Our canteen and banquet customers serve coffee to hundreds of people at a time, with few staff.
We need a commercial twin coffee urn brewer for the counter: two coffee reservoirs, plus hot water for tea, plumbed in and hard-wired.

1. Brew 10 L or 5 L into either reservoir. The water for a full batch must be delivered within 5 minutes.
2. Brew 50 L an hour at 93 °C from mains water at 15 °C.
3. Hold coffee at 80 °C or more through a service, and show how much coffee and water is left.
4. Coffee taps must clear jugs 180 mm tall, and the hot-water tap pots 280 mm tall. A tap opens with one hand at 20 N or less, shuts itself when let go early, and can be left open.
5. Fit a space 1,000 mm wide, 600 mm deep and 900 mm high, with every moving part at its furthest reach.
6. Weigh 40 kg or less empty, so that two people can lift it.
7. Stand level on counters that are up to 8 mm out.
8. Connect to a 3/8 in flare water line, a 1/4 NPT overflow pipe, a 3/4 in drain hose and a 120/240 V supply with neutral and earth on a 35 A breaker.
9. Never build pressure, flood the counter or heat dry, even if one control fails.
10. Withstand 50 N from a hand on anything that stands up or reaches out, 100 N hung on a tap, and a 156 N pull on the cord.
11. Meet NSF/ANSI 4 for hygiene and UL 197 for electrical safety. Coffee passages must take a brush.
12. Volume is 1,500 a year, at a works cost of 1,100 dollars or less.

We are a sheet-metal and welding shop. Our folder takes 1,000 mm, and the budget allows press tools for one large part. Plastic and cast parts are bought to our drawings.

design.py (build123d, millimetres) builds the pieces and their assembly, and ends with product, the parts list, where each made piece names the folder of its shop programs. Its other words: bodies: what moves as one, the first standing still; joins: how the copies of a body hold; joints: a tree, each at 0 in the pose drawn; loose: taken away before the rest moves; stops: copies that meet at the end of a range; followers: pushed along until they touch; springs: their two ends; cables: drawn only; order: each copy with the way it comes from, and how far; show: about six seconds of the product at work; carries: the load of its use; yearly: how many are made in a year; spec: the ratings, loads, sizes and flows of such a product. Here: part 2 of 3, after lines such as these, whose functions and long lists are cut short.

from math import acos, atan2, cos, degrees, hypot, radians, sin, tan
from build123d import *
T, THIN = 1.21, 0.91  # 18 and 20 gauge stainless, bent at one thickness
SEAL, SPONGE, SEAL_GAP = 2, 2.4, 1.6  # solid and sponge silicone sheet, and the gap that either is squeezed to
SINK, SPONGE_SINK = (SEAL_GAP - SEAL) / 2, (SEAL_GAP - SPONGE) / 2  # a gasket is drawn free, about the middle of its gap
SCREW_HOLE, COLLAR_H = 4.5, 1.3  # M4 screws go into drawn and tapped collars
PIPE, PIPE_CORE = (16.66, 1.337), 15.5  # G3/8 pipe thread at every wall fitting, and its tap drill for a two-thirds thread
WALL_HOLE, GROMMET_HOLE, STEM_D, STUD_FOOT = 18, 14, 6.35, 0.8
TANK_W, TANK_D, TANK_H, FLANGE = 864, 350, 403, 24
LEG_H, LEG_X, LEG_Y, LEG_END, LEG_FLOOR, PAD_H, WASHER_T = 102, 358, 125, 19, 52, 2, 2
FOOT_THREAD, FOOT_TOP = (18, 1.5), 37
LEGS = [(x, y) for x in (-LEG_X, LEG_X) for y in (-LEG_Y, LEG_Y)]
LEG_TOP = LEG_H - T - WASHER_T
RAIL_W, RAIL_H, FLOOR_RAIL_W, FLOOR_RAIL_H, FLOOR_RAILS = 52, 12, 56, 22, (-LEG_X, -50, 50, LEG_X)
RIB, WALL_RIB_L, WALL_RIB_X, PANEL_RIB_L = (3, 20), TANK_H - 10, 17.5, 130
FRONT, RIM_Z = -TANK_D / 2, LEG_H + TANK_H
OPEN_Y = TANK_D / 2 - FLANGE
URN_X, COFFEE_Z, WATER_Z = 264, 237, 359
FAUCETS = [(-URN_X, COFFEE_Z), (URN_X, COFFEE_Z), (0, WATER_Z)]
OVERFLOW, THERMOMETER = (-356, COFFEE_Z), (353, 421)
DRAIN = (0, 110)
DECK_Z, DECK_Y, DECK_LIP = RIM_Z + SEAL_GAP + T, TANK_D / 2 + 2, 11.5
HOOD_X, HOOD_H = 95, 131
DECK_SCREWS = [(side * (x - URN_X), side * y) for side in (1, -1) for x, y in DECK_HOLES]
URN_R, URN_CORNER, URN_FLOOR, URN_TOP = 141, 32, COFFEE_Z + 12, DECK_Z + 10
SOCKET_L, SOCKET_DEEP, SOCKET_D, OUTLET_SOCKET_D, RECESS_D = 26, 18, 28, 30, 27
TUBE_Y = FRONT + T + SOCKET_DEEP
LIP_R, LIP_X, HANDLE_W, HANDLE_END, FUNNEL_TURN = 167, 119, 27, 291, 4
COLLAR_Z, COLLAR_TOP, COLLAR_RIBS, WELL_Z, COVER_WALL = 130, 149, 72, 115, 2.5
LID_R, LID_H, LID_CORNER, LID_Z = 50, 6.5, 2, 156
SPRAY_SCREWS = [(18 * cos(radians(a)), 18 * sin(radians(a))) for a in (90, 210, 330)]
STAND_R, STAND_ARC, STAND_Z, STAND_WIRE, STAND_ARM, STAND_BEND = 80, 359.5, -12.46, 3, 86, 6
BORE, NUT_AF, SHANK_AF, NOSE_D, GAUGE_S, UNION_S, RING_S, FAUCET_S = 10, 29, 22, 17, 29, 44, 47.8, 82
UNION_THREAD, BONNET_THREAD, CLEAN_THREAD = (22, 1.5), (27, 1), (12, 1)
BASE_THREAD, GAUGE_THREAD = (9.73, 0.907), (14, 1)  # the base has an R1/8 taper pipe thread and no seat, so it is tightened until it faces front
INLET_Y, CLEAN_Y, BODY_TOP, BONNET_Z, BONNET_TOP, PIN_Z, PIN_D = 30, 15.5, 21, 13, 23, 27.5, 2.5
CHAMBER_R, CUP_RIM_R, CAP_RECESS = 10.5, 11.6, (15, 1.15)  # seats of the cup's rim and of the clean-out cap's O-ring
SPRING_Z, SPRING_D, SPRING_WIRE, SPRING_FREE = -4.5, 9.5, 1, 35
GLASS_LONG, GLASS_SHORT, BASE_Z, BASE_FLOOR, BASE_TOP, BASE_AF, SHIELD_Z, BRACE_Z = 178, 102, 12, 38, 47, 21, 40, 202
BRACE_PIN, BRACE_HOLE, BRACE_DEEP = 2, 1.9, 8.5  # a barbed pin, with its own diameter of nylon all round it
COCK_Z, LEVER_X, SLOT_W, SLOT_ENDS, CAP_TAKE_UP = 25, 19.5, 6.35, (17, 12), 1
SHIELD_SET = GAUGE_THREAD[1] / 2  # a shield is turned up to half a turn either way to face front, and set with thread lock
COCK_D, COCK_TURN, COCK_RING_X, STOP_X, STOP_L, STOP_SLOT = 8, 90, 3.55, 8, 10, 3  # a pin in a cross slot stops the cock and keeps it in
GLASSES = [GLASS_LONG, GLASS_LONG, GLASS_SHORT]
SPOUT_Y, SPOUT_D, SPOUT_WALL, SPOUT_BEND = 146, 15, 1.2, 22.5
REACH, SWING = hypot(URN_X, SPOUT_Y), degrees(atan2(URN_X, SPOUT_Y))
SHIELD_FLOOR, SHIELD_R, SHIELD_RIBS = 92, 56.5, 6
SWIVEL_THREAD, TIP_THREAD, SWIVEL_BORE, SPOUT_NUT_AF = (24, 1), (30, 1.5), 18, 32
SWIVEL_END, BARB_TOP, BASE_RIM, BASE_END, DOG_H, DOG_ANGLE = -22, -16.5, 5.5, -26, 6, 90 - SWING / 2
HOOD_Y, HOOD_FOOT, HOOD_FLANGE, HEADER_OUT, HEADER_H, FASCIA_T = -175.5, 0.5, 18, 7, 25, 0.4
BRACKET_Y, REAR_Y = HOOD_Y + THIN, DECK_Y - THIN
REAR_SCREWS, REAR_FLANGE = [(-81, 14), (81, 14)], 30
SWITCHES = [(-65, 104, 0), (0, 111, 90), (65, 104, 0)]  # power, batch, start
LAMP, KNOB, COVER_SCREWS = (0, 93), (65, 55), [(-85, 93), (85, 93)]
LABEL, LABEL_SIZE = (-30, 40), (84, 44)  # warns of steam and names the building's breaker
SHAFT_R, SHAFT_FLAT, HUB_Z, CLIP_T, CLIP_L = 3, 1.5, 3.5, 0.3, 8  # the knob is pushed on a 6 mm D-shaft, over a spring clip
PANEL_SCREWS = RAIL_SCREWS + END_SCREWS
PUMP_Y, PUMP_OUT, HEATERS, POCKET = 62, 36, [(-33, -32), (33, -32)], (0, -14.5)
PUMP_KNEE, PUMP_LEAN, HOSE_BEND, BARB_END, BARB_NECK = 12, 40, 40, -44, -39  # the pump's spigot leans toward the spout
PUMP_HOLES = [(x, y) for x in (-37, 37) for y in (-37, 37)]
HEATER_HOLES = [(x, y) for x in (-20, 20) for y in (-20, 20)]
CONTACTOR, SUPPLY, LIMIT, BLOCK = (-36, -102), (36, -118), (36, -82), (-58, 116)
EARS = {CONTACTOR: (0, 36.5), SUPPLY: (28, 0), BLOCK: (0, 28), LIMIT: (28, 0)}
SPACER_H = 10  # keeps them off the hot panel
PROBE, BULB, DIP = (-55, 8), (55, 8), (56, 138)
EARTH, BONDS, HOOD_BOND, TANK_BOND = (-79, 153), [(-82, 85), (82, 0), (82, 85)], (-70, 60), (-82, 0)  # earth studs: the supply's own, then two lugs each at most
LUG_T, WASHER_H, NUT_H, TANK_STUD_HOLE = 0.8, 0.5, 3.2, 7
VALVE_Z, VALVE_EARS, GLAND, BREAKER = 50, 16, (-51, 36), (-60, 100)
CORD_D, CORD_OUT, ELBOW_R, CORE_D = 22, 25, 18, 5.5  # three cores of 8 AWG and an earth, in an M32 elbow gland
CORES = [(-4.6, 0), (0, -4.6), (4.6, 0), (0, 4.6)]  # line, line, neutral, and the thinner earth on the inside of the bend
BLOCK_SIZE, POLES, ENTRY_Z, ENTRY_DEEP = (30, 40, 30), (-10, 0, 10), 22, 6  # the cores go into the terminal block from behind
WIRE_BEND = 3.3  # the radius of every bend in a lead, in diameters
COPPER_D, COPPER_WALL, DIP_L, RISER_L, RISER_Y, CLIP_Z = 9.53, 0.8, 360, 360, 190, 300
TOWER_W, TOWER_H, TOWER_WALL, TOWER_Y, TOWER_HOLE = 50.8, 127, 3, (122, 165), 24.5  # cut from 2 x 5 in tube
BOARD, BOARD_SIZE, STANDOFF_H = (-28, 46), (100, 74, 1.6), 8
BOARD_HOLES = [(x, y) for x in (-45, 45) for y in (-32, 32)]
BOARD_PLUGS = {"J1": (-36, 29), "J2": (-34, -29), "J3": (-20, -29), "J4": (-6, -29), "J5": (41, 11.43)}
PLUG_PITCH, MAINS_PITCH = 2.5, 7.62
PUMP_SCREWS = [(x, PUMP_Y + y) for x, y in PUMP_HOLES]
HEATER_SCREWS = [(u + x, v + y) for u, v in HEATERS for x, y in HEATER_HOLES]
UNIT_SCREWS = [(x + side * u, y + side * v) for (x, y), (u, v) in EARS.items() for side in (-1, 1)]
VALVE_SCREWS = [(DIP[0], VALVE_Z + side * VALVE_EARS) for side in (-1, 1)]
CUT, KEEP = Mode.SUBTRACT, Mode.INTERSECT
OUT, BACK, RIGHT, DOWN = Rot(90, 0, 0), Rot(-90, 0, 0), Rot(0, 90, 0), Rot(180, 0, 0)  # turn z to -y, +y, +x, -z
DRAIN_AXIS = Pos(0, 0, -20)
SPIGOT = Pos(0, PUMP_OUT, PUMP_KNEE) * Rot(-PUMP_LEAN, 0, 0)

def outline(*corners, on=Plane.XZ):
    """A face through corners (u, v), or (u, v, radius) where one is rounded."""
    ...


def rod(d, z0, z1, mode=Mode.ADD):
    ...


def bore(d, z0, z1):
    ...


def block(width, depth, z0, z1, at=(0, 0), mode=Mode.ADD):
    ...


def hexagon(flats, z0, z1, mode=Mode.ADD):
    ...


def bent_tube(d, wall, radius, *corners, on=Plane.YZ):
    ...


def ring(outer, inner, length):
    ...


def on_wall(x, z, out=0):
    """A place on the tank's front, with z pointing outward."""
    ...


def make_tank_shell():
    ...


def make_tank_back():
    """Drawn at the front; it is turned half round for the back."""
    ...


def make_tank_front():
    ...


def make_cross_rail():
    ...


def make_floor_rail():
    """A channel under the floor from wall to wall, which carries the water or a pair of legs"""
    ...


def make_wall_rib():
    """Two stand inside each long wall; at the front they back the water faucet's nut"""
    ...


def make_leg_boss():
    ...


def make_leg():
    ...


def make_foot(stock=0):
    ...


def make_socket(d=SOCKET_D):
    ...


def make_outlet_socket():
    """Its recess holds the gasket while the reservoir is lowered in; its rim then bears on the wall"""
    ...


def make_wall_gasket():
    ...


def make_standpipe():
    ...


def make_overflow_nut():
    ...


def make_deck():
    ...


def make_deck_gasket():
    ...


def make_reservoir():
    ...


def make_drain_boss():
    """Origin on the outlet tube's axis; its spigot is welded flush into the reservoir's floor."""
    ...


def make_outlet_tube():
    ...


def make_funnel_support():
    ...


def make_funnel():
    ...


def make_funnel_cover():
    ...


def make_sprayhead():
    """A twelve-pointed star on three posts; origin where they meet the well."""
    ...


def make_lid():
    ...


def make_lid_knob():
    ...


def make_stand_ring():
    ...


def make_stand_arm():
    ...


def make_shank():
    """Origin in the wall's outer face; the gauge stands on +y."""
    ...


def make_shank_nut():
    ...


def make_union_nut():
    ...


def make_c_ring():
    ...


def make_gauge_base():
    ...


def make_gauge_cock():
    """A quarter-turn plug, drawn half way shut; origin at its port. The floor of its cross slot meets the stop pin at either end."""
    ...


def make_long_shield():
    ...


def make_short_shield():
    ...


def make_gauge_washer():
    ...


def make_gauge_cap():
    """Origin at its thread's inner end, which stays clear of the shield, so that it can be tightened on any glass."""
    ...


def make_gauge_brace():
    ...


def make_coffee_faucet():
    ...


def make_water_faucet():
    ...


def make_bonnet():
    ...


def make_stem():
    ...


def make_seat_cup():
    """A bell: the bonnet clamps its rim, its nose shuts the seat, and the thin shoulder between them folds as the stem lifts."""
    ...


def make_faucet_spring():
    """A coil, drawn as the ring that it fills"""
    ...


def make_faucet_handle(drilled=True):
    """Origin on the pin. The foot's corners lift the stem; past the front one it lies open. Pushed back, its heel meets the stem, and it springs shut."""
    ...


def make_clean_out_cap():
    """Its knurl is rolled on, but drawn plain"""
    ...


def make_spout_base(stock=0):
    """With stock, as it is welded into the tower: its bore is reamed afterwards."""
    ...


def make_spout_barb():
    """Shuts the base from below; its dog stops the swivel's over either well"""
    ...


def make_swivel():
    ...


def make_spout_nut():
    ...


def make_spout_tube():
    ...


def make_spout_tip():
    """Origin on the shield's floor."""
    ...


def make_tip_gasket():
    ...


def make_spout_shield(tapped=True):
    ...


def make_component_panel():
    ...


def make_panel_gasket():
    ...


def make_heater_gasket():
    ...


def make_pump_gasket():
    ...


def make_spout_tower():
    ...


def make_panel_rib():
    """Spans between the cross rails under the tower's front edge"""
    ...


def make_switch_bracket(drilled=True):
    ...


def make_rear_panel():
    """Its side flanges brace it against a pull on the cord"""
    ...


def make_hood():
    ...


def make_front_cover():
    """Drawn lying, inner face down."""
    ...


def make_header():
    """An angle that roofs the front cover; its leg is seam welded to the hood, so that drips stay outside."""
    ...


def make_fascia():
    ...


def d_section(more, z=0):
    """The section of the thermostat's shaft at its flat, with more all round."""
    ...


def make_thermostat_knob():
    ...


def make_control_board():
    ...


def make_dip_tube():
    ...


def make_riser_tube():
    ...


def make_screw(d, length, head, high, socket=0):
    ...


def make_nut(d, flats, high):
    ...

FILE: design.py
def make_knob_clip():
    """A split sleeve that springs open in the knob. The bowed tongue in its flat is drawn free, 0.2 into the shaft; its barbs are left off"""
    y, low, high = SHAFT_FLAT, 0.5, CLIP_L - 0.5
    with BuildPart() as part:
        extrude(d_section(CLIP_T + 0.03), CLIP_L)
        extrude(d_section(0.03), CLIP_L, mode=CUT)
        block(0.6, 2, 0, CLIP_L, at=(0, -SHAFT_R), mode=CUT)
        block(4, 1, low, high, at=(0, y), mode=CUT)
        bow = [(y + 0.03, low), (y - 0.2, high - 2), (y + 0.03, high - 0.5)]
        extrude(outline(*bow, *[(u + CLIP_T, z) for u, z in bow[::-1]], on=Plane.YZ), 1.5, both=True)
    return part.part


def make_grooved_pin(start, end, length=16):
    """The ridges beside its grooves are drawn as a band"""
    with BuildPart() as part:
        rod(PIN_D, 0, length)
        rod(PIN_D + 0.09, start, end)
    return part.part


def make_stud(length=8, foot=5.5, d=4):
    with BuildPart() as part:
        rod(foot, 0, STUD_FOOT)
        rod(d, 0, length)
    return part.part


def make_lug():
    with BuildPart() as part:
        rod(8, 0, LUG_T)
        block(4, 8, 0, LUG_T, at=(0, 4))
        with Locations(Pos(0, 0, 2.4) * BACK):
            rod(4.6, 7, 13)
        bore(4.3, 0, LUG_T)
    return part.part


def make_o_ring(inner, cord):
    with BuildPart() as part:
        Torus((inner + cord) / 2, cord / 2)
    return part.part


def make_pad():
    with BuildPart() as part:
        revolve(outline((0, 0), (12.5, 0), (10.5, -PAD_H), (0, -PAD_H)), Axis.Z)
    return part.part


def make_grommet(stem):
    r, hole = stem / 2 - 0.5, GROMMET_HOLE / 2
    with BuildPart() as part:
        revolve(outline((r, 3), (10, 3, 1.5), (10, 0), (hole, 0), (hole, -T), (hole + 0.7, -T), (hole - 0.5, -4), (r, -4)), Axis.Z)
    return part.part


def make_overflow_elbow():
    """G3/8 male along z, 1/4 NPT female toward -y."""
    with BuildPart() as part:
        body = extrude(outline((9.5, 8.5), (9.5, 34, 9), (-24, 34), (-24, 15), (-9.5, 15), (-9.5, 8.5), on=Plane.YZ), 9.5, both=True)
        chamfer([e for e in body.edges() if abs(e.center().X) > 9 and e.center().Z > 9 and e.center().Y > -23 and (e.center().Y > 0 or e.center().Z > 33)], 3.5)
        rod(PIPE[0], -14, 9)
        with Locations(Pos(0, 0, 24.5) * OUT):
            rod(19, 24, 42)
            bore(BORE, -5, 42)
            bore(13.7, 30, 42)
        bore(BORE, -14, 24.5)
    return part.part


def make_drain_valve():
    """G3/8 male up, 3/4 hose thread toward +y."""
    with BuildPart() as part:
        rod(PIPE[0], 0, 12)
        hexagon(24, -36, 0)
        with Locations(DRAIN_AXIS * BACK):
            rod(20, 0, 30)
            rod(27, 30, 42)
            bore(BORE, 6, 42)
        with Locations(DRAIN_AXIS * RIGHT):
            rod(12, 0, 18)
            bore(8.1, 8, 18)
        bore(BORE, -14, 12)
    return part.part


def make_drain_handle():
    with BuildPart() as part:
        with Locations(DRAIN_AXIS * RIGHT):
            rod(8, 8, 24)
            block(36, 8, 24, 28)
    return part.part


def make_thermometer():
    """G3/8 male toward -z."""
    with BuildPart() as part:
        revolve(outline((0, -55), (STEM_D / 2, -55), (STEM_D / 2, -13), (PIPE[0] / 2, -13), (PIPE[0] / 2, 0), (10.5, 0), (10.5, 2.5, 1), (5, 2.5), (5, 23),
                        (25.5, 23, 2), (25.5, 27), (26.5, 27), (26.5, 32, 1), (24.5, 32), (24.5, 30), (0, 30)), Axis.Z)
        hexagon(13, 12, 21)
    return part.part


def make_dial():
    with BuildPart() as part:
        rod(49, 30, 31)
        with Locations(*[Rot(0, 0, angle) for angle in range(-120, 121, 20)]):
            block(0.6, 4, 30.7, 31, at=(0, 20), mode=CUT)
    return part.part


def make_pointer():
    with BuildPart() as part:
        extrude(outline((-1.5, -7), (1.5, -7), (0.4, 20), (-0.4, 20), on=Plane.XY.offset(31)), 0.6)
        rod(5, 31, 31.8)
    return part.part


def terminals(z, *places):
    for at in places:
        block(6.3, 2, z, z + 6, at=at)


def make_heater():
    """Origin under the flange; a pocket for the cut-out's bulb is brazed along the sheath."""
    with BuildPart() as part:
        with BuildSketch():
            RectangleRounded(52, 52, 5)
            with Locations(*HEATER_HOLES):
                Circle(SCREW_HOLE / 2, mode=CUT)
        extrude(amount=3)
        block(30, 18, 3, 15)
        terminals(15, (-8, 0), (8, 0))
        terminals(3, (0, 19))
        for x in (-7, 7):
            add(Pos(x, 0) * bent_tube(8, 0, 9.9, (-10, 0), (-10, -375), (10, -375), (10, 0)))
        with Locations(POCKET):
            rod(9, -224, 0)
            bore(STEM_D + 0.15, -222, 3)
    return part.part


def on_spigot(along):
    return tuple((SPIGOT * Pos(0, 0, along)).position)[1:]


def make_pump():
    """Origin under the flange: motor above, impeller housing under water."""
    with BuildPart() as part:
        rod(117, 0, 3)
        with Locations((0, -10)):
            rod(70, 3, 92)
            rod(30, -130, 0)
            rod(60, -155, -130)
        block(20, PUMP_OUT, -155, -130, at=(0, PUMP_OUT / 2))
        with Locations((0, PUMP_OUT)):
            rod(17, -155, 0)
            bore(9, -147, 3)
        add(bent_tube(12.2, 1.6, 10, (PUMP_OUT, 3), (PUMP_OUT, PUMP_KNEE), on_spigot(26)))
        add(SPIGOT * Pos(0, 0, 21) * ring(13.2, 11, 3))
        with Locations((0, -10)):
            bore(20, -155, -138)
        with Locations(Pos(0, 0, -142.5) * BACK):
            bore(9, -10, PUMP_OUT)
        with Locations(*PUMP_HOLES):
            bore(SCREW_HOLE, 0, 3)
        terminals(92, (-10, -10), (10, -10), (-20, -25))
    return part.part


def make_hose():
    """Origin as the pump's: one bend from its spigot up to the barb."""
    y = SPOUT_Y - PUMP_Y
    return bent_tube(16, 2.45, HOSE_BEND, on_spigot(6), on_spigot((y - PUMP_OUT) / sin(radians(PUMP_LEAN))), (y, HOOD_H + BASE_END - 2.5 - SEAL_GAP))


def make_hose_clamp():
    with BuildPart() as part:
        rod(16.6, -3.5, 3.5)
        block(5, 3.5, -3.5, 3.5, at=(0, 9))
        bore(15.4, -3.5, 3.5)
    return part.part


def make_unit(at, width, depth, high, *tabs):
    """A boxed electric part on two screw ears, with its terminals on top."""
    x, y = EARS[at]
    with BuildPart() as part:
        block(max(width, 2 * x + 10), max(depth, 2 * y + 10), 0, 2)
        block(width, depth, 2, high)
        terminals(high, *tabs)
        with Locations((x, y), (-x, -y)):
            bore(SCREW_HOLE, 0, 2)
    return part.part


UNITS = {CONTACTOR: (51, 64, 62, (-14, 22), (14, 22), (-14, 0), (14, 0), (-14, -22), (14, -22)), SUPPLY: (46, 26, 22, (-12, 7), (12, 7), (-12, -7), (12, -7)),
         LIMIT: (46, 36, 36, (-12, 10), (12, 10), (-12, -10), (12, -10)), BLOCK: (*BLOCK_SIZE, *[(x, -12) for x in POLES])}
ENTRIES = [Pos(x, BLOCK_SIZE[1] / 2 - ENTRY_DEEP, ENTRY_Z) * BACK for x in POLES]


def make_terminal_block():
    with BuildPart() as part:
        add(make_unit(BLOCK, *UNITS[BLOCK]))
        with Locations(*ENTRIES):
            bore(CORE_D + 1, 0, ENTRY_DEEP)
    return part.part


def make_sensor(length):
    """Level probe or capillary bulb, with a collar that sits on its grommet or pocket."""
    with BuildPart() as part:
        rod(STEM_D, -length, 3)
        rod(10, 3, 6)
        rod(4, 6, 14)
    return part.part


def make_inlet_valve():
    """Origin in its mounting face, which looks toward +y."""
    out = DIP[1] - REAR_Y + T
    with BuildPart() as part:
        block(24, 50, -11, 11, at=(0, -25))
        block(24, 8, -22, 22, at=(0, -4))
        block(28, 30, 11, 44, at=(0, -30))
        terminals(44, (-7, -30), (7, -30), (0, -40))
        with Locations((0, out)):
            rod(17, -28, 0)
            bore(COPPER_D, -28, -16)
            bore(7.5, -16, 4.5)
        with Locations(OUT):
            bore(7, 0, -out)
            bore(13.16, 0, 10)
        with Locations(*[Pos(0, 0, side * VALVE_EARS) * OUT for side in (-1, 1)]):
            bore(4, 0, 8)
    return part.part


def make_inlet_elbow():
    """G1/4 male toward -y, 3/8 compression nut below."""
    with BuildPart() as part:
        block(16, 16, -8, 8)
        hexagon(16, -24, -8)
        with Locations(OUT):
            rod(13.16, 0, RISER_Y - REAR_Y + T + 8)
            hexagon(19, 8, RISER_Y - REAR_Y)
            bore(7.5, -4.5, 30)
        bore(7, -24, 0)
        bore(COPPER_D, -24, -12)
    return part.part


def make_strainer():
    """3/8 compression nut above, 3/8 SAE flare (5/8-18) below."""
    with BuildPart() as part:
        hexagon(16, 0, 12)
        rod(22, -40, 0)
        revolve(outline((0, -40), (7.94, -40), (7.94, -52), (4.5, -55.5), (0, -55.5)), Axis.Z)
        bore(7, -56, 0)
        bore(COPPER_D, 0, 12)
    return part.part


def make_pipe_clip():
    gap = RISER_Y - TANK_D / 2
    with BuildPart() as part:
        block(14, gap + 3 - STUD_FOOT, -6, 6, at=(0, (3 + STUD_FOOT - gap) / 2))
        bore(COPPER_D, -6, 6)
        with Locations(OUT):
            bore(4, gap - 9, gap)
    return part.part


def make_gland():
    """Its mouth clamps the end of the cord's sheath; only the cores go round the elbow, and in through a four-hole seal."""
    with BuildPart() as part:
        rod(32, -9, 0)
        hexagon(36, 0, 5)
        add(bent_tube(33, 5.5, ELBOW_R, (0, 5), (0, CORD_OUT), (36, CORD_OUT)))
        bore(CORD_D, -5, 5)
        with Locations(*CORES):
            bore(CORE_D, -9, -5)
    return part.part


def make_breaker():
    with BuildPart() as part:
        block(28, 14, -34, -T)
        rod(10, -T, 8)
        rod(6, 8, 13)
        terminals(-40, (-8, 0), (8, 0))
    return part.part


def snap_in(width, high, deep):
    """The body behind a bezel, with two barbs and two terminals."""
    block(width, high, -deep, 0)
    extrude(outline((-high / 2 - 0.6, -T), (high / 2 + 0.6, -T), (high / 2, -6), (-high / 2, -6), on=Plane.YZ), 4, both=True)
    terminals(-deep - 6, (-5, 0), (5, 0))


def make_switch():
    with BuildPart() as part:
        with BuildSketch():
            RectangleRounded(21, 36, 1.5)
        extrude(amount=4, taper=12)
        snap_in(18, 30, 20)
        extrude(outline((-2.6, -6), (2.6, -6), (2.6, -4), (7, 4), (-7, 4), (-2.6, -4), on=Plane.YZ), 2.6, both=True, mode=CUT)
    return part.part


def make_breaker_label():
    with BuildPart() as part:
        block(*LABEL_SIZE, 0, 0.25)
    return part.part


def make_paddle():
    with BuildPart() as part:
        extrude(outline((-2.5, -2.5, 2.4), (2.5, -2.5, 2.4), (2.5, 3), (1.5, 17, 1.2), (-1.5, 17, 1.2), (-2.5, 3), on=Plane.YZ), 2.5, both=True)
    return part.part


def make_lamp():
    with BuildPart() as part:
        block(33, 13, 0, 5.5)
        block(1.2, 13, 4.7, 5.5, mode=CUT)
        snap_in(30, 10, 18)
    return part.part


def make_thermostat():
    with BuildPart() as part:
        block(34, 40, -28, -T)
        rod(8, -T, 5)
        bore(6.05, -8, 5)
        terminals(-34, (-8, 10), (8, 10))
    return part.part

def make_thermostat_shaft():
    with BuildPart() as part:
        rod(2 * SHAFT_R, -8, 14.5)
        block(8, 4, 5.5, 15, at=(0, SHAFT_FLAT + 2), mode=CUT)
    return part.part


# ---- Places
TANK, DECK, PIVOT = Pos(0, 0, LEG_H), Pos(0, 0, DECK_Z), Pos(0, SPOUT_Y, DECK_Z + HOOD_H)
HALF = Rot(0, 0, 180)
DECKS = [Pos(-URN_X, 0, DECK_Z), Pos(URN_X, 0, DECK_Z) * HALF]
FUNNELS = [Pos(x, 0, DECK_Z) * Rot(0, 0, FUNNEL_TURN) for x in (-URN_X, URN_X)]
LIDS = [at * Pos(0, 0, LID_Z) for at in FUNNELS]

SHANKS = [on_wall(x, z) for x, z in FAUCETS]
PORTS = [SHANKS[2], on_wall(*OVERFLOW), on_wall(*THERMOMETER)]
ON_DRAIN = Pos(*DRAIN, LEG_H - SOCKET_L)
GAUGES = [Pos(x, FRONT - GAUGE_S, z) for x, z in FAUCETS]
COCKS = [at * Pos(0, 0, COCK_Z) * RIGHT for at in GAUGES]
TAPS = [Pos(x, FRONT - FAUCET_S, z) for x, z in FAUCETS]
OUTLET = PIVOT * Pos(0, -REACH, SHIELD_FLOOR)
PADDLE_TILT = 20


def on_bracket(x, z, turn=0):
    return DECK * Pos(x, BRACKET_Y, z) * OUT * Rot(0, 0, turn)


def on_rear(x, z):
    return DECK * Pos(x, REAR_Y, z) * BACK


ON_BOARD = DECK * Pos(BOARD[0], BRACKET_Y + STANDOFF_H, BOARD[1]) * BACK
ON_PUMP, ON_VALVE = DECK * Pos(0, PUMP_Y, SEAL_GAP), DECK * Pos(DIP[0], REAR_Y - T, VALVE_Z)
ON_HEATERS = [DECK * Pos(*at, SEAL_GAP) for at in HEATERS]
ON_UNITS = {at: DECK * Pos(*at, SPACER_H) for at in UNITS}
ON_POCKET = ON_HEATERS[1] * Pos(*POCKET)
STUDS = [DECK * Pos(*EARTH) * Rot(0, 0, -90), *[DECK * Pos(*at) for at in BONDS], DECK * Pos(*HOOD_BOND, HOOD_H - THIN) * DOWN]
# Lugs lie on a stud's flange; on the tank's stud, which rises through the panel, between two nuts
STACKS = [*zip([at * Pos(0, 0, STUD_FOOT) for at in STUDS], (1, 2, 2, 2, 1)), (DECK * Pos(*TANK_BOND, NUT_H), 2)]
LUGS = [at * Rot(0, 0, 180 * k) * Pos(0, 0, LUG_T * k) for at, count in STACKS for k in range(count)]
RISER_TOP = DECK * Pos(DIP[0], RISER_Y, VALVE_Z - 12)

if __name__ == "__main__":
    rail, leg_boss, leg, foot, socket, wall_gasket = make_cross_rail(), make_leg_boss(), make_leg(), make_foot(), make_socket(), make_wall_gasket()
    deck, deck_gasket, reservoir, drain_boss, outlet_tube = make_deck(), make_deck_gasket(), make_reservoir(), make_drain_boss(), make_outlet_tube()
    support, funnel, cover, sprayhead, lid, lid_knob = make_funnel_support(), make_funnel(), make_funnel_cover(), make_sprayhead(), make_lid(), make_lid_knob()
    stand_ring, stand_arm, shank, shank_nut, union_nut, c_ring = make_stand_ring(), make_stand_arm(), make_shank(), make_shank_nut(), make_union_nut(), make_c_ring()
    gauge_base, cock, long_shield, gauge_washer, gauge_cap, brace = make_gauge_base(), make_gauge_cock(), make_long_shield(), make_gauge_washer(), make_gauge_cap(), make_gauge_brace()
    coffee_faucet, bonnet, stem, seat_cup, spring, handle = make_coffee_faucet(), make_bonnet(), make_stem(), make_seat_cup(), make_faucet_spring(), make_faucet_handle()
    clean_out_cap, heater, heater_gasket, switch, paddle = make_clean_out_cap(), make_heater(), make_heater_gasket(), make_switch(), make_paddle()
    m4x6, m4x8, m4x16 = [make_screw(4, length, 8, 3.1) for length in (6, 8, 16)]
    m3x6, m8x60, spray_screw = make_screw(3, 6, 5.6, 2.4), make_screw(8, 60, 13, 8, 6), make_screw(3.5, 13, 6.6, 2.9)
    floor_rail, wall_rib, grommet, hose_clamp = make_floor_rail(), make_wall_rib(), make_grommet(STEM_D), make_hose_clamp()
    lug, earth_nut, wide_stud = make_lug(), make_nut(4, 7, NUT_H), make_stud(foot=9)
    assembly = Compound(children=[
        TANK * make_tank_shell(),  # Tank shell-1
        TANK * make_tank_front(),  # Tank front-1
        TANK * HALF * make_tank_back(),  # Tank back-1
        *[turn * Pos(-HOOD_X, 0, RIM_Z) * rail for turn in (Pos(), HALF)],  # Cross rail
        *[Pos(x, 0, LEG_H) * floor_rail for x in FLOOR_RAILS],  # Floor rail
        *[turn * Pos(x, FRONT + T + RIB[1] / 2, LEG_H + 5) * wall_rib for turn in (Pos(), HALF) for x in (-WALL_RIB_X, WALL_RIB_X)],  # Wall rib
        *[Pos(*at, LEG_H + T) * leg_boss for at in LEGS],  # Leg boss
        *[Pos(*at, LEG_TOP) * ring(50, 8.4, WASHER_T) for at in LEGS],  # Leg washer
        *[Pos(*at) * leg for at in LEGS],  # Leg
        *[Pos(*at, LEG_FLOOR) * DOWN * m8x60 for at in LEGS],  # Leg screw
        *[Pos(*at) * foot for at in LEGS],  # Foot
        *[Pos(*at, PAD_H) * make_pad() for at in LEGS],  # Foot pad
        *[at * Pos(0, 0, -T) * socket for at in PORTS],  # Socket
        ON_DRAIN * DOWN * socket,  # Socket-4
        ON_DRAIN * make_drain_valve(),  # Drain valve-1
        ON_DRAIN * make_drain_handle(),  # Drain handle-1
        *[at * Pos(0, 0, -T) * make_outlet_socket() for at in SHANKS[:2]],  # Outlet socket
        *[at * Pos(0, 0, SINK - T - SEAL_GAP) * wall_gasket for at in SHANKS[:2]],  # Wall gasket
        Pos(OVERFLOW[0], TUBE_Y, OVERFLOW[1]) * make_standpipe(),  # Standpipe-1
        PORTS[1] * make_overflow_nut(),  # Overflow nut-1
        PORTS[1] * make_overflow_elbow(),  # Overflow elbow-1
        on_wall(*THERMOMETER) * make_thermometer(),  # Thermometer-1
        on_wall(*THERMOMETER) * make_dial(),  # Thermometer dial-1
        on_wall(*THERMOMETER) * make_pointer(),  # Thermometer pointer-1
        *[DECK * Pos(*at) * grommet for at in (PROBE, BULB)],  # Grommet
        *[at * Pos(0, 0, SPONGE_SINK - T - SEAL_GAP) * deck_gasket for at in DECKS],  # Deck gasket
        *[at * deck for at in DECKS],  # Deck
        *[DECK * Pos(*at) * m4x6 for at in DECK_SCREWS],  # Deck screw
        *[Pos(x, 0, URN_FLOOR) * reservoir for x, z in FAUCETS[:2]],  # Reservoir
        *[Pos(x, 0, z) * drain_boss for x, z in FAUCETS[:2]],  # Drain boss
        *[Pos(x, TUBE_Y, z) * BACK * outlet_tube for x, z in FAUCETS[:2]],  # Outlet tube
        *[at * support for at in FUNNELS],  # Funnel support
        *[at * funnel for at in FUNNELS],  # Funnel
        *[at * Pos(0, 0, STAND_Z) * Rot(0, 0, 45) * stand_ring for at in FUNNELS],  # Stand ring
        *[at * turn * Pos(0, 0, STAND_Z + STAND_WIRE) * stand_arm for at in FUNNELS for turn in (Pos(), HALF)],  # Stand arm
        *[at * cover for at in FUNNELS],  # Funnel cover
        *[at * Pos(0, 0, WELL_Z) * sprayhead for at in FUNNELS],  # Sprayhead
        *[at * Pos(x, y, WELL_Z + COVER_WALL) * spray_screw for at in FUNNELS for x, y in SPRAY_SCREWS],  # Sprayhead screw
        *[at * lid for at in LIDS],  # Lid
        *[at * lid_knob for at in LIDS],  # Lid knob
        *[at * Pos(0, 0, -THIN) * DOWN * make_screw(4.2, 9.5, 8, 3.3) for at in LIDS],  # Knob screw
        *[at * shank for at in SHANKS],  # Shank
        *[at * shank_nut for at in SHANKS],  # Shank nut
        *[at * Pos(0, 0, UNION_S) * union_nut for at in SHANKS],  # Union nut
        *[at * Pos(0, 0, RING_S) * c_ring for at in SHANKS],  # C-ring
        *[at * gauge_base for at in GAUGES],  # Gauge base
        *[at * Rot(0, 0, -COCK_TURN / 2) * cock for at in COCKS],  # Gauge cock
        *[at * Pos(0, 0, COCK_RING_X) * make_o_ring(6.5, 1) for at in COCKS],  # Cock O-ring
        *[at * Pos(STOP_X, 0, BASE_Z) * make_grooved_pin(0, STOP_L / 2, STOP_L) for at in GAUGES],  # Cock stop
        *[at * Pos(0, 2, LEVER_X) * OUT * make_grooved_pin(0, 7) for at in COCKS],  # Cock lever
        *[at * Pos(0, 0, SHIELD_Z) * long_shield for at in GAUGES[:2]],  # Long shield
        GAUGES[2] * Pos(0, 0, SHIELD_Z) * make_short_shield(),  # Short shield-1
        *[at * Pos(0, 0, BASE_FLOOR + SEAL_GAP) * ring(10, 7, GLASS_LONG) for at in GAUGES[:2]],  # Long glass
        GAUGES[2] * Pos(0, 0, BASE_FLOOR + SEAL_GAP) * ring(10, 7, GLASS_SHORT),  # Short glass-1
        *[at * Pos(0, 0, BASE_FLOOR + SINK + up) * gauge_washer for at, glass in zip(GAUGES, GLASSES) for up in (0, glass + SEAL_GAP)],  # Gauge washer
        *[at * Pos(0, 0, SHIELD_Z + glass - 1) * gauge_cap for at, glass in zip(GAUGES, GLASSES)],  # Gauge cap
        *[at * Pos(0, 0, BRACE_Z) * brace for at in GAUGES[:2]],  # Gauge brace
        *[on_wall(x, z + BRACE_Z) * make_stud(d=BRACE_PIN) for x, z in FAUCETS[:2]],  # Brace stud
        *[at * coffee_faucet for at in TAPS[:2]],  # Coffee faucet
        TAPS[2] * make_water_faucet(),  # Water faucet-1
        *[at * bonnet for at in TAPS],  # Bonnet
        *[at * stem for at in TAPS],  # Stem
        *[at * seat_cup for at in TAPS],  # Seat cup
        *[at * Pos(0, 0, SPRING_Z) * spring for at in TAPS],  # Faucet spring
        *[at * Pos(0, 0, PIN_Z) * handle for at in TAPS[:2]],  # Coffee handle
        TAPS[2] * Pos(0, 0, PIN_Z) * handle,  # Water handle-1
        *[at * Pos(-8, 0, PIN_Z) * RIGHT * make_grooved_pin(5.3, 10.7) for at in TAPS],  # Handle pin
        *[at * OUT * Pos(0, 0, CLEAN_Y) * clean_out_cap for at in TAPS[:2]],  # Clean-out cap
        *[at * OUT * Pos(0, 0, CLEAN_Y - CAP_RECESS[1] / 2) * make_o_ring(12, 1.5) for at in TAPS[:2]],  # Cap O-ring
        DECK * Pos(0, 0, SPONGE_SINK - T - SEAL_GAP) * make_panel_gasket(),  # Panel gasket-1
        DECK * make_component_panel(),  # Component panel-1
        *[DECK * Pos(x, y, T if y < -OPEN_Y else 0) * m4x8 for x, y in PANEL_SCREWS],  # Panel screw
        DECK * make_spout_tower(),  # Spout tower-1
        DECK * Pos(-PANEL_RIB_L / 2, TOWER_Y[0] + RIB[0] / 2, -T - RIB[1] / 2) * RIGHT * Rot(0, 0, 90) * make_panel_rib(),  # Panel rib-1
        DECK * make_switch_bracket(),  # Switch bracket-1
        DECK * make_rear_panel(),  # Rear panel-1
        *[DECK * Pos(*at, SINK) * heater_gasket for at in HEATERS],  # Heater gasket
        *[at * heater for at in ON_HEATERS],  # Heater
        DECK * Pos(0, PUMP_Y, SPONGE_SINK) * make_pump_gasket(),  # Pump gasket-1
        ON_PUMP * make_pump(),  # Pump-1
        *[DECK * Pos(*at, SEAL_GAP + 3) * m4x8 for at in HEATER_SCREWS + PUMP_SCREWS],  # Flange screw
        ON_PUMP * make_hose(),  # Hose-1
        *[at * HALF * hose_clamp for at in (ON_PUMP * SPIGOT * Pos(0, 0, 14), PIVOT * Pos(0, 0, BARB_NECK + 5))],  # Hose clamp
        ON_UNITS[CONTACTOR] * make_unit(CONTACTOR, *UNITS[CONTACTOR]),  # Contactor-1
        ON_UNITS[SUPPLY] * make_unit(SUPPLY, *UNITS[SUPPLY]),  # Power supply-1
        ON_UNITS[LIMIT] * make_unit(LIMIT, *UNITS[LIMIT]),  # Limit thermostat-1
        ON_UNITS[BLOCK] * make_terminal_block(),  # Terminal block-1
        *[DECK * Pos(*at) * ring(8, 4.3, SPACER_H) for at in UNIT_SCREWS],  # Unit spacer
        *[DECK * Pos(*at, SPACER_H + 2) * m4x16 for at in UNIT_SCREWS],  # Unit screw
        ON_POCKET * make_sensor(220),  # Limit bulb-1
        DECK * Pos(*PROBE) * make_sensor(55),  # Level probe-1
        DECK * Pos(*BULB) * make_sensor(220),  # Thermostat bulb-1
        *[at * wide_stud for at in STUDS],  # Earth stud
        Pos(*TANK_BOND, RIM_Z) * make_stud(16),  # Tank stud-1
        *[at * lug for at in LUGS],  # Earth lug
        *[at * Pos(0, 0, count * LUG_T) * ring(8, 4.3, WASHER_H) for at, count in STACKS],  # Earth washer
        *[at * Pos(0, 0, count * LUG_T + WASHER_H) * earth_nut for at, count in STACKS],  # Earth nut
        DECK * Pos(*TANK_BOND) * earth_nut,  # Earth nut-7
        ON_VALVE * make_inlet_valve(),  # Inlet valve-1
        *[on_rear(*at) * m4x8 for at in VALVE_SCREWS],  # Valve screw
        DECK * Pos(*DIP) * make_grommet(COPPER_D),  # Tube grommet-1
        DECK * Pos(*DIP, VALVE_Z - 16 - DIP_L) * make_dip_tube(),  # Dip tube-1
        DECK * Pos(DIP[0], RISER_Y, VALVE_Z) * make_inlet_elbow(),  # Inlet elbow-1
        RISER_TOP * Pos(0, 0, -RISER_L) * make_riser_tube(),  # Riser tube-1
        RISER_TOP * Pos(0, 0, -RISER_L) * make_strainer(),  # Strainer-1
        Pos(DIP[0], -FRONT, CLIP_Z) * BACK * wide_stud,  # Clip stud-1
        Pos(DIP[0], RISER_Y, CLIP_Z) * make_pipe_clip(),  # Pipe clip-1
        on_rear(*GLAND) * make_gland(),  # Cable gland-1
        on_rear(*GLAND) * Pos(0, 0, -T - 5) * make_nut(32, 41, 5),  # Gland nut-1
        on_rear(*BREAKER) * make_breaker(),  # Breaker-1
        on_rear(*BREAKER) * make_nut(10, 16, 5),  # Breaker nut-1
        on_bracket(*SWITCHES[0]) * switch,  # Power switch-1
        on_bracket(*SWITCHES[1]) * switch,  # Batch switch-1
        on_bracket(*SWITCHES[2]) * switch,  # Start switch-1
        on_bracket(*SWITCHES[0]) * Pos(0, 0, -3.4) * Rot(PADDLE_TILT, 0, 0) * paddle,  # Power paddle-1
        on_bracket(*SWITCHES[1]) * Pos(0, 0, -3.4) * Rot(PADDLE_TILT, 0, 0) * paddle,  # Batch paddle-1
        on_bracket(*SWITCHES[2]) * Pos(0, 0, -3.4) * Rot(PADDLE_TILT, 0, 0) * paddle,  # Start paddle-1
        on_bracket(*LAMP) * make_lamp(),  # Power lamp-1
        on_bracket(*KNOB) * make_thermostat(),  # Thermostat-1
        on_bracket(*KNOB) * make_thermostat_shaft(),  # Thermostat shaft-1
        on_bracket(*KNOB) * make_nut(8, 13, 4),  # Thermostat nut-1
        on_bracket(*KNOB) * Pos(0, 0, 3) * make_thermostat_knob(),  # Thermostat knob-1
        on_bracket(*KNOB) * Pos(0, 0, 3 + HUB_Z) * make_knob_clip(),  # Knob clip-1
        *[ON_BOARD * Pos(*at, -STANDOFF_H) * ring(4.2, 3, STANDOFF_H) for at in BOARD_HOLES],  # Standoff
        ON_BOARD * make_control_board(),  # Control board-1

        *[ON_BOARD * Pos(*at, BOARD_SIZE[2]) * m3x6 for at in BOARD_HOLES],  # Board screw
        DECK * make_hood(),  # Hood-1
        *[on_rear(*at) * Pos(0, 0, THIN) * m4x6 for at in REAR_SCREWS],  # Hood screw
        DECK * Pos(0, HOOD_Y) * OUT * make_front_cover(),  # Front cover-1
        DECK * Pos(0, HOOD_Y, HOOD_H) * make_header(),  # Header-1

        DECK * Pos(0, HOOD_Y - THIN) * OUT * make_fascia(),  # Fascia-1
        DECK * Pos(LABEL[0], HOOD_Y - THIN - FASCIA_T, LABEL[1]) * OUT * make_breaker_label(),  # Breaker label-1
        *[on_bracket(*at) * Pos(0, 0, 2 * THIN + FASCIA_T) * m4x6 for at in COVER_SCREWS],  # Cover screw
        PIVOT * make_spout_base(),  # Spout base-1
        PIVOT * make_spout_barb(),  # Spout barb-1
        PIVOT * make_swivel(),  # Swivel-1
        PIVOT * Pos(0, 0, -6.325) * make_o_ring(15, 2),  # Swivel O-ring-1
        PIVOT * Rot(0, 0, 20) * make_spout_nut(),  # Spout nut-1
        PIVOT * make_spout_tube(),  # Spout tube-1
        OUTLET * make_spout_tip(),  # Spout tip-1
        OUTLET * Pos(0, 0, SINK) * make_tip_gasket(),  # Tip gasket-1
        OUTLET * make_spout_shield(),  # Spout shield-1
    ])


# ---- Product
SS, BLACK, CHROME, RUBBER = "stainless steel", "black plastic", "chrome", "#e8e4da plastic"
UP, BELOW, FORE, AFT, SIDE = (0, 0, 1), (0, 0, -1), (0, -1, 0), (0, 1, 0), (1, 0, 0)


def point(place, *local):
    return tuple(round(v, 2) for v in (place * Pos(*local)).position)


def thread(male, size, start, end):
    """Along z, or from point to point."""
    start, end = [at if isinstance(at, tuple) else (0, 0, at) for at in (start, end)]
    return {"male": male, "d": size[0], "pitch": size[1], "from": start, "to": end}


def made(name, material, finish, *threads, **more):
    return {name: {"folder": name.lower().replace(" ", "_").replace("-", "_"), "material": material, "finish": finish, "threads": threads, **more}}


def steel(name, *threads, **more):
    return made(name, "stainless steel 304", SS, *threads, **more)


def bought(name, sold_as, finish=SS, material="stainless steel 304", *threads, **more):
    return {name: {"bought": sold_as, "finish": finish, "material": material, **({"threads": threads} if threads else {}), **more}}


def copies(name, count, first=1):
    return [f"{name}-{k}" for k in range(first, first + count)]


def put(names, way=None, travel=40, **more):
    return {"put": [names] if isinstance(names, str) else names, **({"from": way, "travel": travel} if way else {}), **more}


def group(name, steps, way=None, travel=40, **more):
    return [{"group": name, "steps": steps}, put("@" + name, way, travel, **more)]


def hinge(name, place, axis, ends, on="frame", **more):
    return {"name": name, "type": "hinge", "on": on, "moves": name, "at": point(place), "axis": axis, "range": ends, **more}


def lay(corners, colour, d):
    """A lead in straight runs, with an arc at each corner."""
    ways = [(q - p).normalized() for p, q in zip(corners, corners[1:])]
    route = [(corners[0], ways[0])]
    for corner, u, v in zip(corners[1:], ways, ways[1:]):
        back = WIRE_BEND * d * (v - u).length / (v + u).length
        route += [(corner - u * back, u), (corner + v * back, v)]
    route += [(corners[-1], ways[-1])]
    return {"d": d, "finish": colour + " plastic", "through": [["frame", *[[round(v, 2) for v in part] for part in stop]] for stop in route]}


def wire(start, end, colour="black", d=2.4, via=()):
    """A lead between terminals, each a place whose z points out of it; via: corners under the hood."""
    out = Pos(0, 0, 1.3 * WIRE_BEND * d)
    return lay([place.position for place in (start, start * out, *[DECK * Pos(*at) for at in via], end * out, end)], colour, d)


def core(k, colour, d, inside, *ends):
    """One of the cord's cores: from the sheath's end round the elbow, straight on for inside past the rear panel, then through ends."""
    x, y = CORES[k]
    elbow = [on_rear(*GLAND) * Pos(x, *at) for at in ((ELBOW_R + 1, CORD_OUT - y), (y, CORD_OUT - y), (y, -inside))]
    return lay([place.position for place in (*elbow, *ends)], colour, d)


def tabs(place, z, *spots):
    """Terminal tips; below z = 0 they point backward."""
    return [place * Pos(*at, z) * (DOWN if z < 0 else Pos()) for at in spots]


contactor, supply, limit, mains = [tabs(ON_UNITS[at], high + 6, *spots) for at, (_, _, high, *spots) in UNITS.items()]
heaters = [tabs(at, 21, (-8, 0), (8, 0)) + tabs(at, 9, (0, 19)) for at in ON_HEATERS]
power, batch, start = [tabs(on_bracket(*at), -26, (-5, 0), (5, 0)) for at in SWITCHES]
lamp, thermostat = tabs(on_bracket(*LAMP), -24, (-5, 0), (5, 0)), tabs(on_bracket(*KNOB), -34, (-8, 10), (8, 10))
breaker, pump, valve = tabs(on_rear(*BREAKER), -40, (-8, 0), (8, 0)), tabs(ON_PUMP, 98, (-10, -10), (10, -10), (-20, -25)), tabs(ON_VALVE, 50, (-7, -30), (7, -30), (0, -40))
plugs = {name: tabs(ON_BOARD * Pos(*at), BOARD_SIZE[2] + (12 if name == "J5" else 7), *[(0, -MAINS_PITCH * k) if name == "J5" else (PLUG_PITCH * k, 0) for k in range(4)]) for name, at in BOARD_PLUGS.items()}
entries, lugs = [ON_UNITS[BLOCK] * at for at in ENTRIES], [at * Pos(0, 13, 2.4) * BACK for at in LUGS]

HANDLES, BODIES = ["Coffee handle-1", "Coffee handle-2", "Water handle-1"], ["Coffee faucet-1", "Coffee faucet-2", "Water faucet-1"]
SHIELDS, SIGHTS = ["Long shield-1", "Long shield-2", "Short shield-1"], ["Long glass-1", "Long glass-2", "Short glass-1"]
TAP_NAMES, SIDES, PADDLES = ["left", "right", "water"], ["left", "right"], ["Power", "Batch", "Start"]
SWITCH_KINDS = ["paddle switch on-off 250 V 16 A", "paddle switch half-full 250 V 16 A", "paddle switch momentary 250 V 16 A"]
THERMOSTAT, DIAL = "capillary thermostat 250 V 16 A, with off position, 30 to 96 C", "bimetal dial thermometer 2 in, G3/8 back connection, 20 to 105 C"
DRAIN_VALVE = "angle drain valve G3/8 x 3/4 hose"
BREW_PATH = [point(ON_PUMP, 0, -10, -149), point(ON_PUMP * SPIGOT, 0, 0, 14), point(PIVOT, 0, 0, -35), point(OUTLET, 0, 0, 2)]  # through pump, hose and spout
FAUCET_THREADS = [thread(True, BONNET_THREAD, 19, 14.5), thread(True, UNION_THREAD, (0, INLET_Y, 0), (0, 20, 0))]


def earth_steps(lugs, nuts, way):
    return [*[put([f"Earth lug-{k}" for k in layer], way, 15) for layer in lugs], *[put([f"Earth {part}-{k}" for k in nuts], way, 15) for part in ("washer", "nut")]]


def reservoir_steps(k):
    return group(f"reservoir {k}", [
        put(f"Drain boss-{k}"), put(f"Outlet tube-{k}", FORE), put(f"Outlet socket-{k}", FORE), put(f"Reservoir-{k}", UP), put(f"Deck-{k}", UP),
        put(f"Wall gasket-{k}", FORE)], path=[(0, 0, 12), (0, 6, 0), (0, 0, 239.5), (0, 17.5, 0), (0, 0, 80)])


def faucet_steps(k):
    shank = group(f"shank {k}", [put(f"Shank-{k}"), put(f"Shank nut-{k}", AFT), put(f"Union nut-{k}", FORE), put(f"C-ring-{k}", in_place="opened")], FORE)
    cock = group(f"cock {k}", [put(f"Gauge cock-{k}"), put(f"Cock O-ring-{k}", (-1, 0, 0)), put(f"Cock lever-{k}", FORE)], SIDE)
    base = group(f"base {k}", [put(f"Gauge base-{k}"), *cock, put(f"Cock stop-{k}", BELOW)], UP)
    gauge = [*base, put(f"Gauge washer-{2 * k - 1}", UP), put(SHIELDS[k - 1], UP, 200), put(SIGHTS[k - 1], UP, 200), put(f"Gauge washer-{2 * k}", UP), put(f"Gauge cap-{k}", UP)]
    works = group(f"works {k}", [put(f"Stem-{k}"), put(f"Seat cup-{k}", BELOW), put(f"Faucet spring-{k}", UP), put(f"Bonnet-{k}", UP),
                                 put(HANDLES[k - 1], UP), put(f"Handle pin-{k}", SIDE)], UP, 50)
    cap = [put(f"Cap O-ring-{k}", FORE), put(f"Clean-out cap-{k}", FORE)] if k < 3 else []
    return [*shank, *gauge, put(BODIES[k - 1], FORE), *works, *cap]


def funnel_steps(k):
    return [put(f"Funnel support-{k}", UP), put(f"Funnel-{k}", UP, 110),
            *group(f"stand {k}", [put(f"Stand ring-{k}"), put(copies("Stand arm", 2, 2 * k - 1), UP)], UP, 120),
            *group(f"cover {k}", [put(f"Funnel cover-{k}"), put(f"Sprayhead-{k}", BELOW), put(copies("Sprayhead screw", 3, 3 * k - 2), UP, 60)], UP),
            *group(f"lid {k}", [put(f"Lid-{k}"), put(f"Lid knob-{k}", UP), put(f"Knob screw-{k}", BELOW)], UP)]


PANEL_STEPS = [
    put("Component panel-1"), put("Panel rib-1", BELOW),
    *group("tower", [put("Spout tower-1"), put("Spout base-1", UP), put("Spout barb-1", path=[(0, 0, -15), (0, -50, 0)])], UP),
    put("Rear panel-1", UP), *group("bracket", [put("Switch bracket-1"), put(copies("Standoff", 4), FORE)], UP),
    put(copies("Earth stud", 4), UP), *earth_steps([(1, 2, 4, 6), (3, 5, 7)], (1, 2, 3, 4), UP),
    put("Control board-1", AFT), put(copies("Board screw", 4), AFT),
    *[put([f"{name} switch-1", f"{name} paddle-1"], FORE) for name in PADDLES], put("Power lamp-1", FORE),
    put([*copies("Grommet", 2), "Tube grommet-1"], UP), put(["Level probe-1", "Thermostat bulb-1"], UP, 240),
    put(["Thermostat-1", "Thermostat shaft-1"], AFT), put("Thermostat nut-1", FORE),
    put([*copies("Heater gasket", 2), "Pump gasket-1"], UP), put(copies("Heater", 2), UP, 400), put("Pump-1", UP, 300), put(copies("Flange screw", 12), UP),
    put("Limit bulb-1", UP, 240), put(copies("Unit spacer", 8), UP), put(["Contactor-1", "Power supply-1", "Limit thermostat-1", "Terminal block-1"], UP, 140),
    put(copies("Unit screw", 8), UP),
    put("Hose-1", in_place="threaded"), put(copies("Hose clamp", 2), in_place="opened"),  # the hose is bent and pushed on at both ends
    put("Inlet valve-1", UP, 120), put(copies("Valve screw", 2), AFT), put("Inlet elbow-1", AFT), put("Dip tube-1", BELOW, 60),
    put("Cable gland-1", AFT), put("Gland nut-1", FORE, 20), put("Breaker-1", FORE, 20), put("Breaker nut-1", AFT)]

product = {
    "name": "Twin coffee urn brewer",
    "yearly": 1500,
    "pieces": {
        **steel("Tank shell"), **steel("Tank front"), **steel("Tank back"), **steel("Cross rail"), **steel("Leg boss", thread(False, (8, 1.25), 0, 11.5)), **steel("Standpipe"),
        **steel("Deck"), **steel("Reservoir"), **steel("Drain boss"), **steel("Outlet tube"), **steel("Lid"), **steel("Stand ring"), **steel("Stand arm"),
        **steel("Component panel"), **steel("Spout tower"), **steel("Switch bracket"), **steel("Rear panel"), **steel("Hood"), **steel("Front cover"), **steel("Header"),
        **steel("Floor rail"), **steel("Wall rib"), **steel("Panel rib"), **steel("Swivel"), **steel("Spout barb"), **steel("Spout tube"), **steel("Stem"), **steel("Dip tube"),
        **steel("Faucet spring"),
        # Pipe threads, and screws that reach into the tank, are made up with food-grade sealant; leg screws with thread lock
        **steel("Socket", thread(False, PIPE, 0, 2.5 - SOCKET_DEEP)), **steel("Outlet socket", thread(False, PIPE, -SEAL_GAP, 2.5 - SOCKET_DEEP)),
        **steel("Shank", thread(True, PIPE, -15, 12), thread(False, BASE_THREAD, (0, SHANK_AF / 2, GAUGE_S), (0, 3, GAUGE_S))),
        **steel("Gauge base", thread(True, BASE_THREAD, 5.3, BASE_Z - 1.5), thread(False, GAUGE_THREAD, BASE_TOP, SHIELD_Z - SHIELD_SET)),
        **steel("Gauge cock"),
        **steel("Gauge cap", thread(False, GAUGE_THREAD, -6, 0)),
        **steel("Coffee faucet", *FAUCET_THREADS, thread(False, CLEAN_THREAD, (0, CAP_RECESS[1] - CLEAN_Y, 0), (0, -8, 0))),
        **steel("Water faucet", *FAUCET_THREADS),  # both bodies are CF8, the cast form of 304
        **steel("Clean-out cap", thread(True, CLEAN_THREAD, -5.7, -1.5)),
        **steel("Spout base", thread(True, SWIVEL_THREAD, BASE_RIM, 2 - THIN)),
        **steel("Spout tip", thread(True, TIP_THREAD, SEAL_GAP, 10)),
        **made("Shank nut", "brass C360", CHROME, thread(False, PIPE, 0, 11)),
        **made("Overflow nut", "brass C360", CHROME, thread(False, PIPE, 0, 8)),
        **made("Union nut", "brass C360", CHROME, thread(False, UNION_THREAD, 17, 5.5)),
        **made("Bonnet", "brass C360", CHROME, thread(False, BONNET_THREAD, BONNET_Z, 19.2)),
        **made("Spout nut", "brass C360", CHROME, thread(False, SWIVEL_THREAD, 0, 5.8)),
        **made("Long shield", "aluminium 6061-T6", "aluminium", thread(True, GAUGE_THREAD, 0, 7), thread(True, GAUGE_THREAD, GLASS_LONG - 2, GLASS_LONG - 9)),
        **made("Short shield", "aluminium 6061-T6", "aluminium", thread(True, GAUGE_THREAD, 0, 7), thread(True, GAUGE_THREAD, GLASS_SHORT - 2, GLASS_SHORT - 9)),
        **made("Leg", "zinc", "nickel", thread(False, FOOT_THREAD, LEG_END, FOOT_TOP + 2)),
        **made("Foot", "zinc", "nickel", thread(True, FOOT_THREAD, FOOT_TOP, 16)),
        **made("Riser tube", "copper", "copper"),
        **made("Funnel support", "PP", BLACK), **made("Funnel", "PP", BLACK), **made("Funnel cover", "PP", BLACK), **made("Sprayhead", "PP", BLACK),
        **made("Lid knob", "PP", BLACK), **made("Spout shield", "PP", BLACK, thread(False, TIP_THREAD, 12, 2.5)),
        **made("Coffee handle", "PA6-GF30", BLACK, folder="faucet_handle"), **made("Water handle", "PA6-GF30", "#c0281e plastic", folder="faucet_handle"),
        **made("Gauge brace", "PA6", "light grey plastic"), **made("Thermostat knob", "PA6", BLACK), **made("Fascia", "PC", BLACK),
        **made("Seat cup", "silicone", RUBBER), **made("Wall gasket", "silicone", RUBBER), **made("Heater gasket", "silicone", RUBBER),
        **made("Deck gasket", "foam", RUBBER), **made("Panel gasket", "foam", RUBBER), **made("Pump gasket", "foam", RUBBER),  # closed-cell silicone sponge
        **made("Gauge washer", "silicone", RUBBER), **made("Tip gasket", "silicone", RUBBER), **made("Control board", "FR4", "green plastic"),
        **bought("Deck screw", "ISO7045 M4x6"), **bought("Panel screw", "ISO7045 M4x8"), **bought("Unit screw", "ISO7045 M4x16"), **bought("Hood screw", "ISO7045 M4x6"),
        **bought("Valve screw", "ISO7045 M4x8"), **bought("Cover screw", "ISO7045 M4x6"), **bought("Flange screw", "ISO7045 M4x8"),
        **bought("Board screw", "ISO7045 M3x6"), **bought("Leg screw", "ISO4762 M8x60"), **bought("Standoff", "STANDOFF M3x8"),
        **bought("Sprayhead screw", "TAPPING 3.5x13"), **bought("Knob screw", "TAPPING 4.2x9.5"), **bought("Leg washer", "fender washer 8.4 x 50 x 2"),
        **bought("Earth washer", "toothed lock washer 4.3 x 8"), **bought("Earth nut", "ISO4032 M4"), **bought("Thermostat nut", "ISO4035 M8x0.75"), **bought("Breaker nut", "ISO4035 M10x1"),
        **bought("Handle pin", "grooved pin ISO 8742 2.5 x 16"), **bought("Cock lever", "grooved pin ISO 8745 2.5 x 16"), **bought("Unit spacer", "spacer 4.3 x 8 x 10"),
        **bought("Cock stop", "grooved pin ISO 8745 2.5 x 10"), **bought("Earth lug", "crimp ring terminal M4", "tin", "copper"),
        **bought("C-ring", "round wire snap ring 17 x 1.6", flexible=True), **bought("Hose clamp", "stepless ear clamp 15 to 17.5 mm", flexible=True),
        **bought("Knob clip", "knob spring clip for a 6 mm D-shaft, 4.5 over the flat", SS, "stainless spring steel 301", flexible=True),
        **bought("Brace stud", f"ring-barbed weld pin {BRACE_PIN} x 8"),  # its barbs are drawn plain
        **bought("Earth stud", "weld stud M4 x 8 with 9 mm flange", SS, "stainless steel 304", thread(True, (4, 0.7), 8, STUD_FOOT)),
        **bought("Tank stud", "weld stud M4 x 16", SS, "stainless steel 304", thread(True, (4, 0.7), 16, STUD_FOOT)),
        **bought("Clip stud", "weld stud M4 x 8 with 9 mm flange", SS, "stainless steel 304", thread(True, (4, 0.7), 8, STUD_FOOT)),
        **bought("Foot pad", "FOOT 25x2", "black rubber", "rubber"),
        **bought("Cock O-ring", "ORING 6.5x1", "black rubber", "rubber EPDM"), **bought("Cap O-ring", "ORING 12x1.5", "black rubber", "rubber EPDM"),
        **bought("Swivel O-ring", "ORING 15x2", "black rubber", "rubber EPDM"),
        **bought("Grommet", "silicone grommet 5.4 x 14", RUBBER, "silicone"), **bought("Tube grommet", "silicone grommet 8.5 x 14", RUBBER, "silicone"),
        **bought("Hose", "silicone hose 11.1 x 16", RUBBER, "silicone"),
        **bought("Long glass", "borosilicate gauge glass 10 x 178", "clear", "glass"), **bought("Short glass", "borosilicate gauge glass 10 x 102", "clear", "glass"),
        **bought("Overflow elbow", "street elbow G3/8 x 1/4 NPT", CHROME, "stainless steel 304", thread(True, PIPE, -14, 8)),
        **bought("Drain valve", DRAIN_VALVE, SS, "stainless steel 304", thread(True, PIPE, 12, 0)), **bought("Drain handle", DRAIN_VALVE),
        **bought("Inlet elbow", "compression elbow G1/4 x 3/8 tube", SS, "stainless steel 304", thread(True, (13.16, 1.337), (0, REAR_Y - RISER_Y - T - 8, 0), (0, REAR_Y - RISER_Y, 0))),
        **bought("Strainer", "in-line water strainer with check valve and flow control 3.8 L/min, 3/8 flare"),
        **bought("Pipe clip", "pipe clip 3/8 with M4 thread", BLACK, "PA6", thread(False, (4, 0.7), (0, -14.2, 0), (0, -6, 0))),
        **bought("Inlet valve", "solenoid water valve 120 V 10 W G1/4", SS, "stainless steel 304", thread(False, (13.16, 1.337), (0, 0, 0), (0, -10, 0)),
                 *[thread(False, (4, 0.7), (0, 0, z), (0, -8, z)) for z in (-VALVE_EARS, VALVE_EARS)], grams=280),
        **bought("Cable gland", "elbow cable gland M32 with strain relief", BLACK, "PA6", thread(True, (32, 1.5), -9, 0)),
        **bought("Gland nut", "gland locknut M32", BLACK, "PA6", thread(False, (32, 1.5), 0, 5)),
        **bought("Breaker", "push-to-reset circuit breaker 250 V 5 A", BLACK, "bakelite", thread(True, (10, 1), 8, 0)),
        **bought("Heater", "flanged immersion heater 240 V 3325 W with sensor pocket, unheated for the top 160 mm", grams=650),
        **bought("Pump", "vertical hot-water immersion pump 120 V 60 W, 2.3 L/min at 0.4 m", "dark grey paint", "PPS-GF40", grams=1900),
        **bought("Contactor", "two-pole contactor 240 V 40 A, coil 120 V", BLACK, "bakelite", grams=250),
        **bought("Power supply", "potted power supply 120 V to 12 V 5 W", BLACK, "PBT-GF30 V0", grams=45),
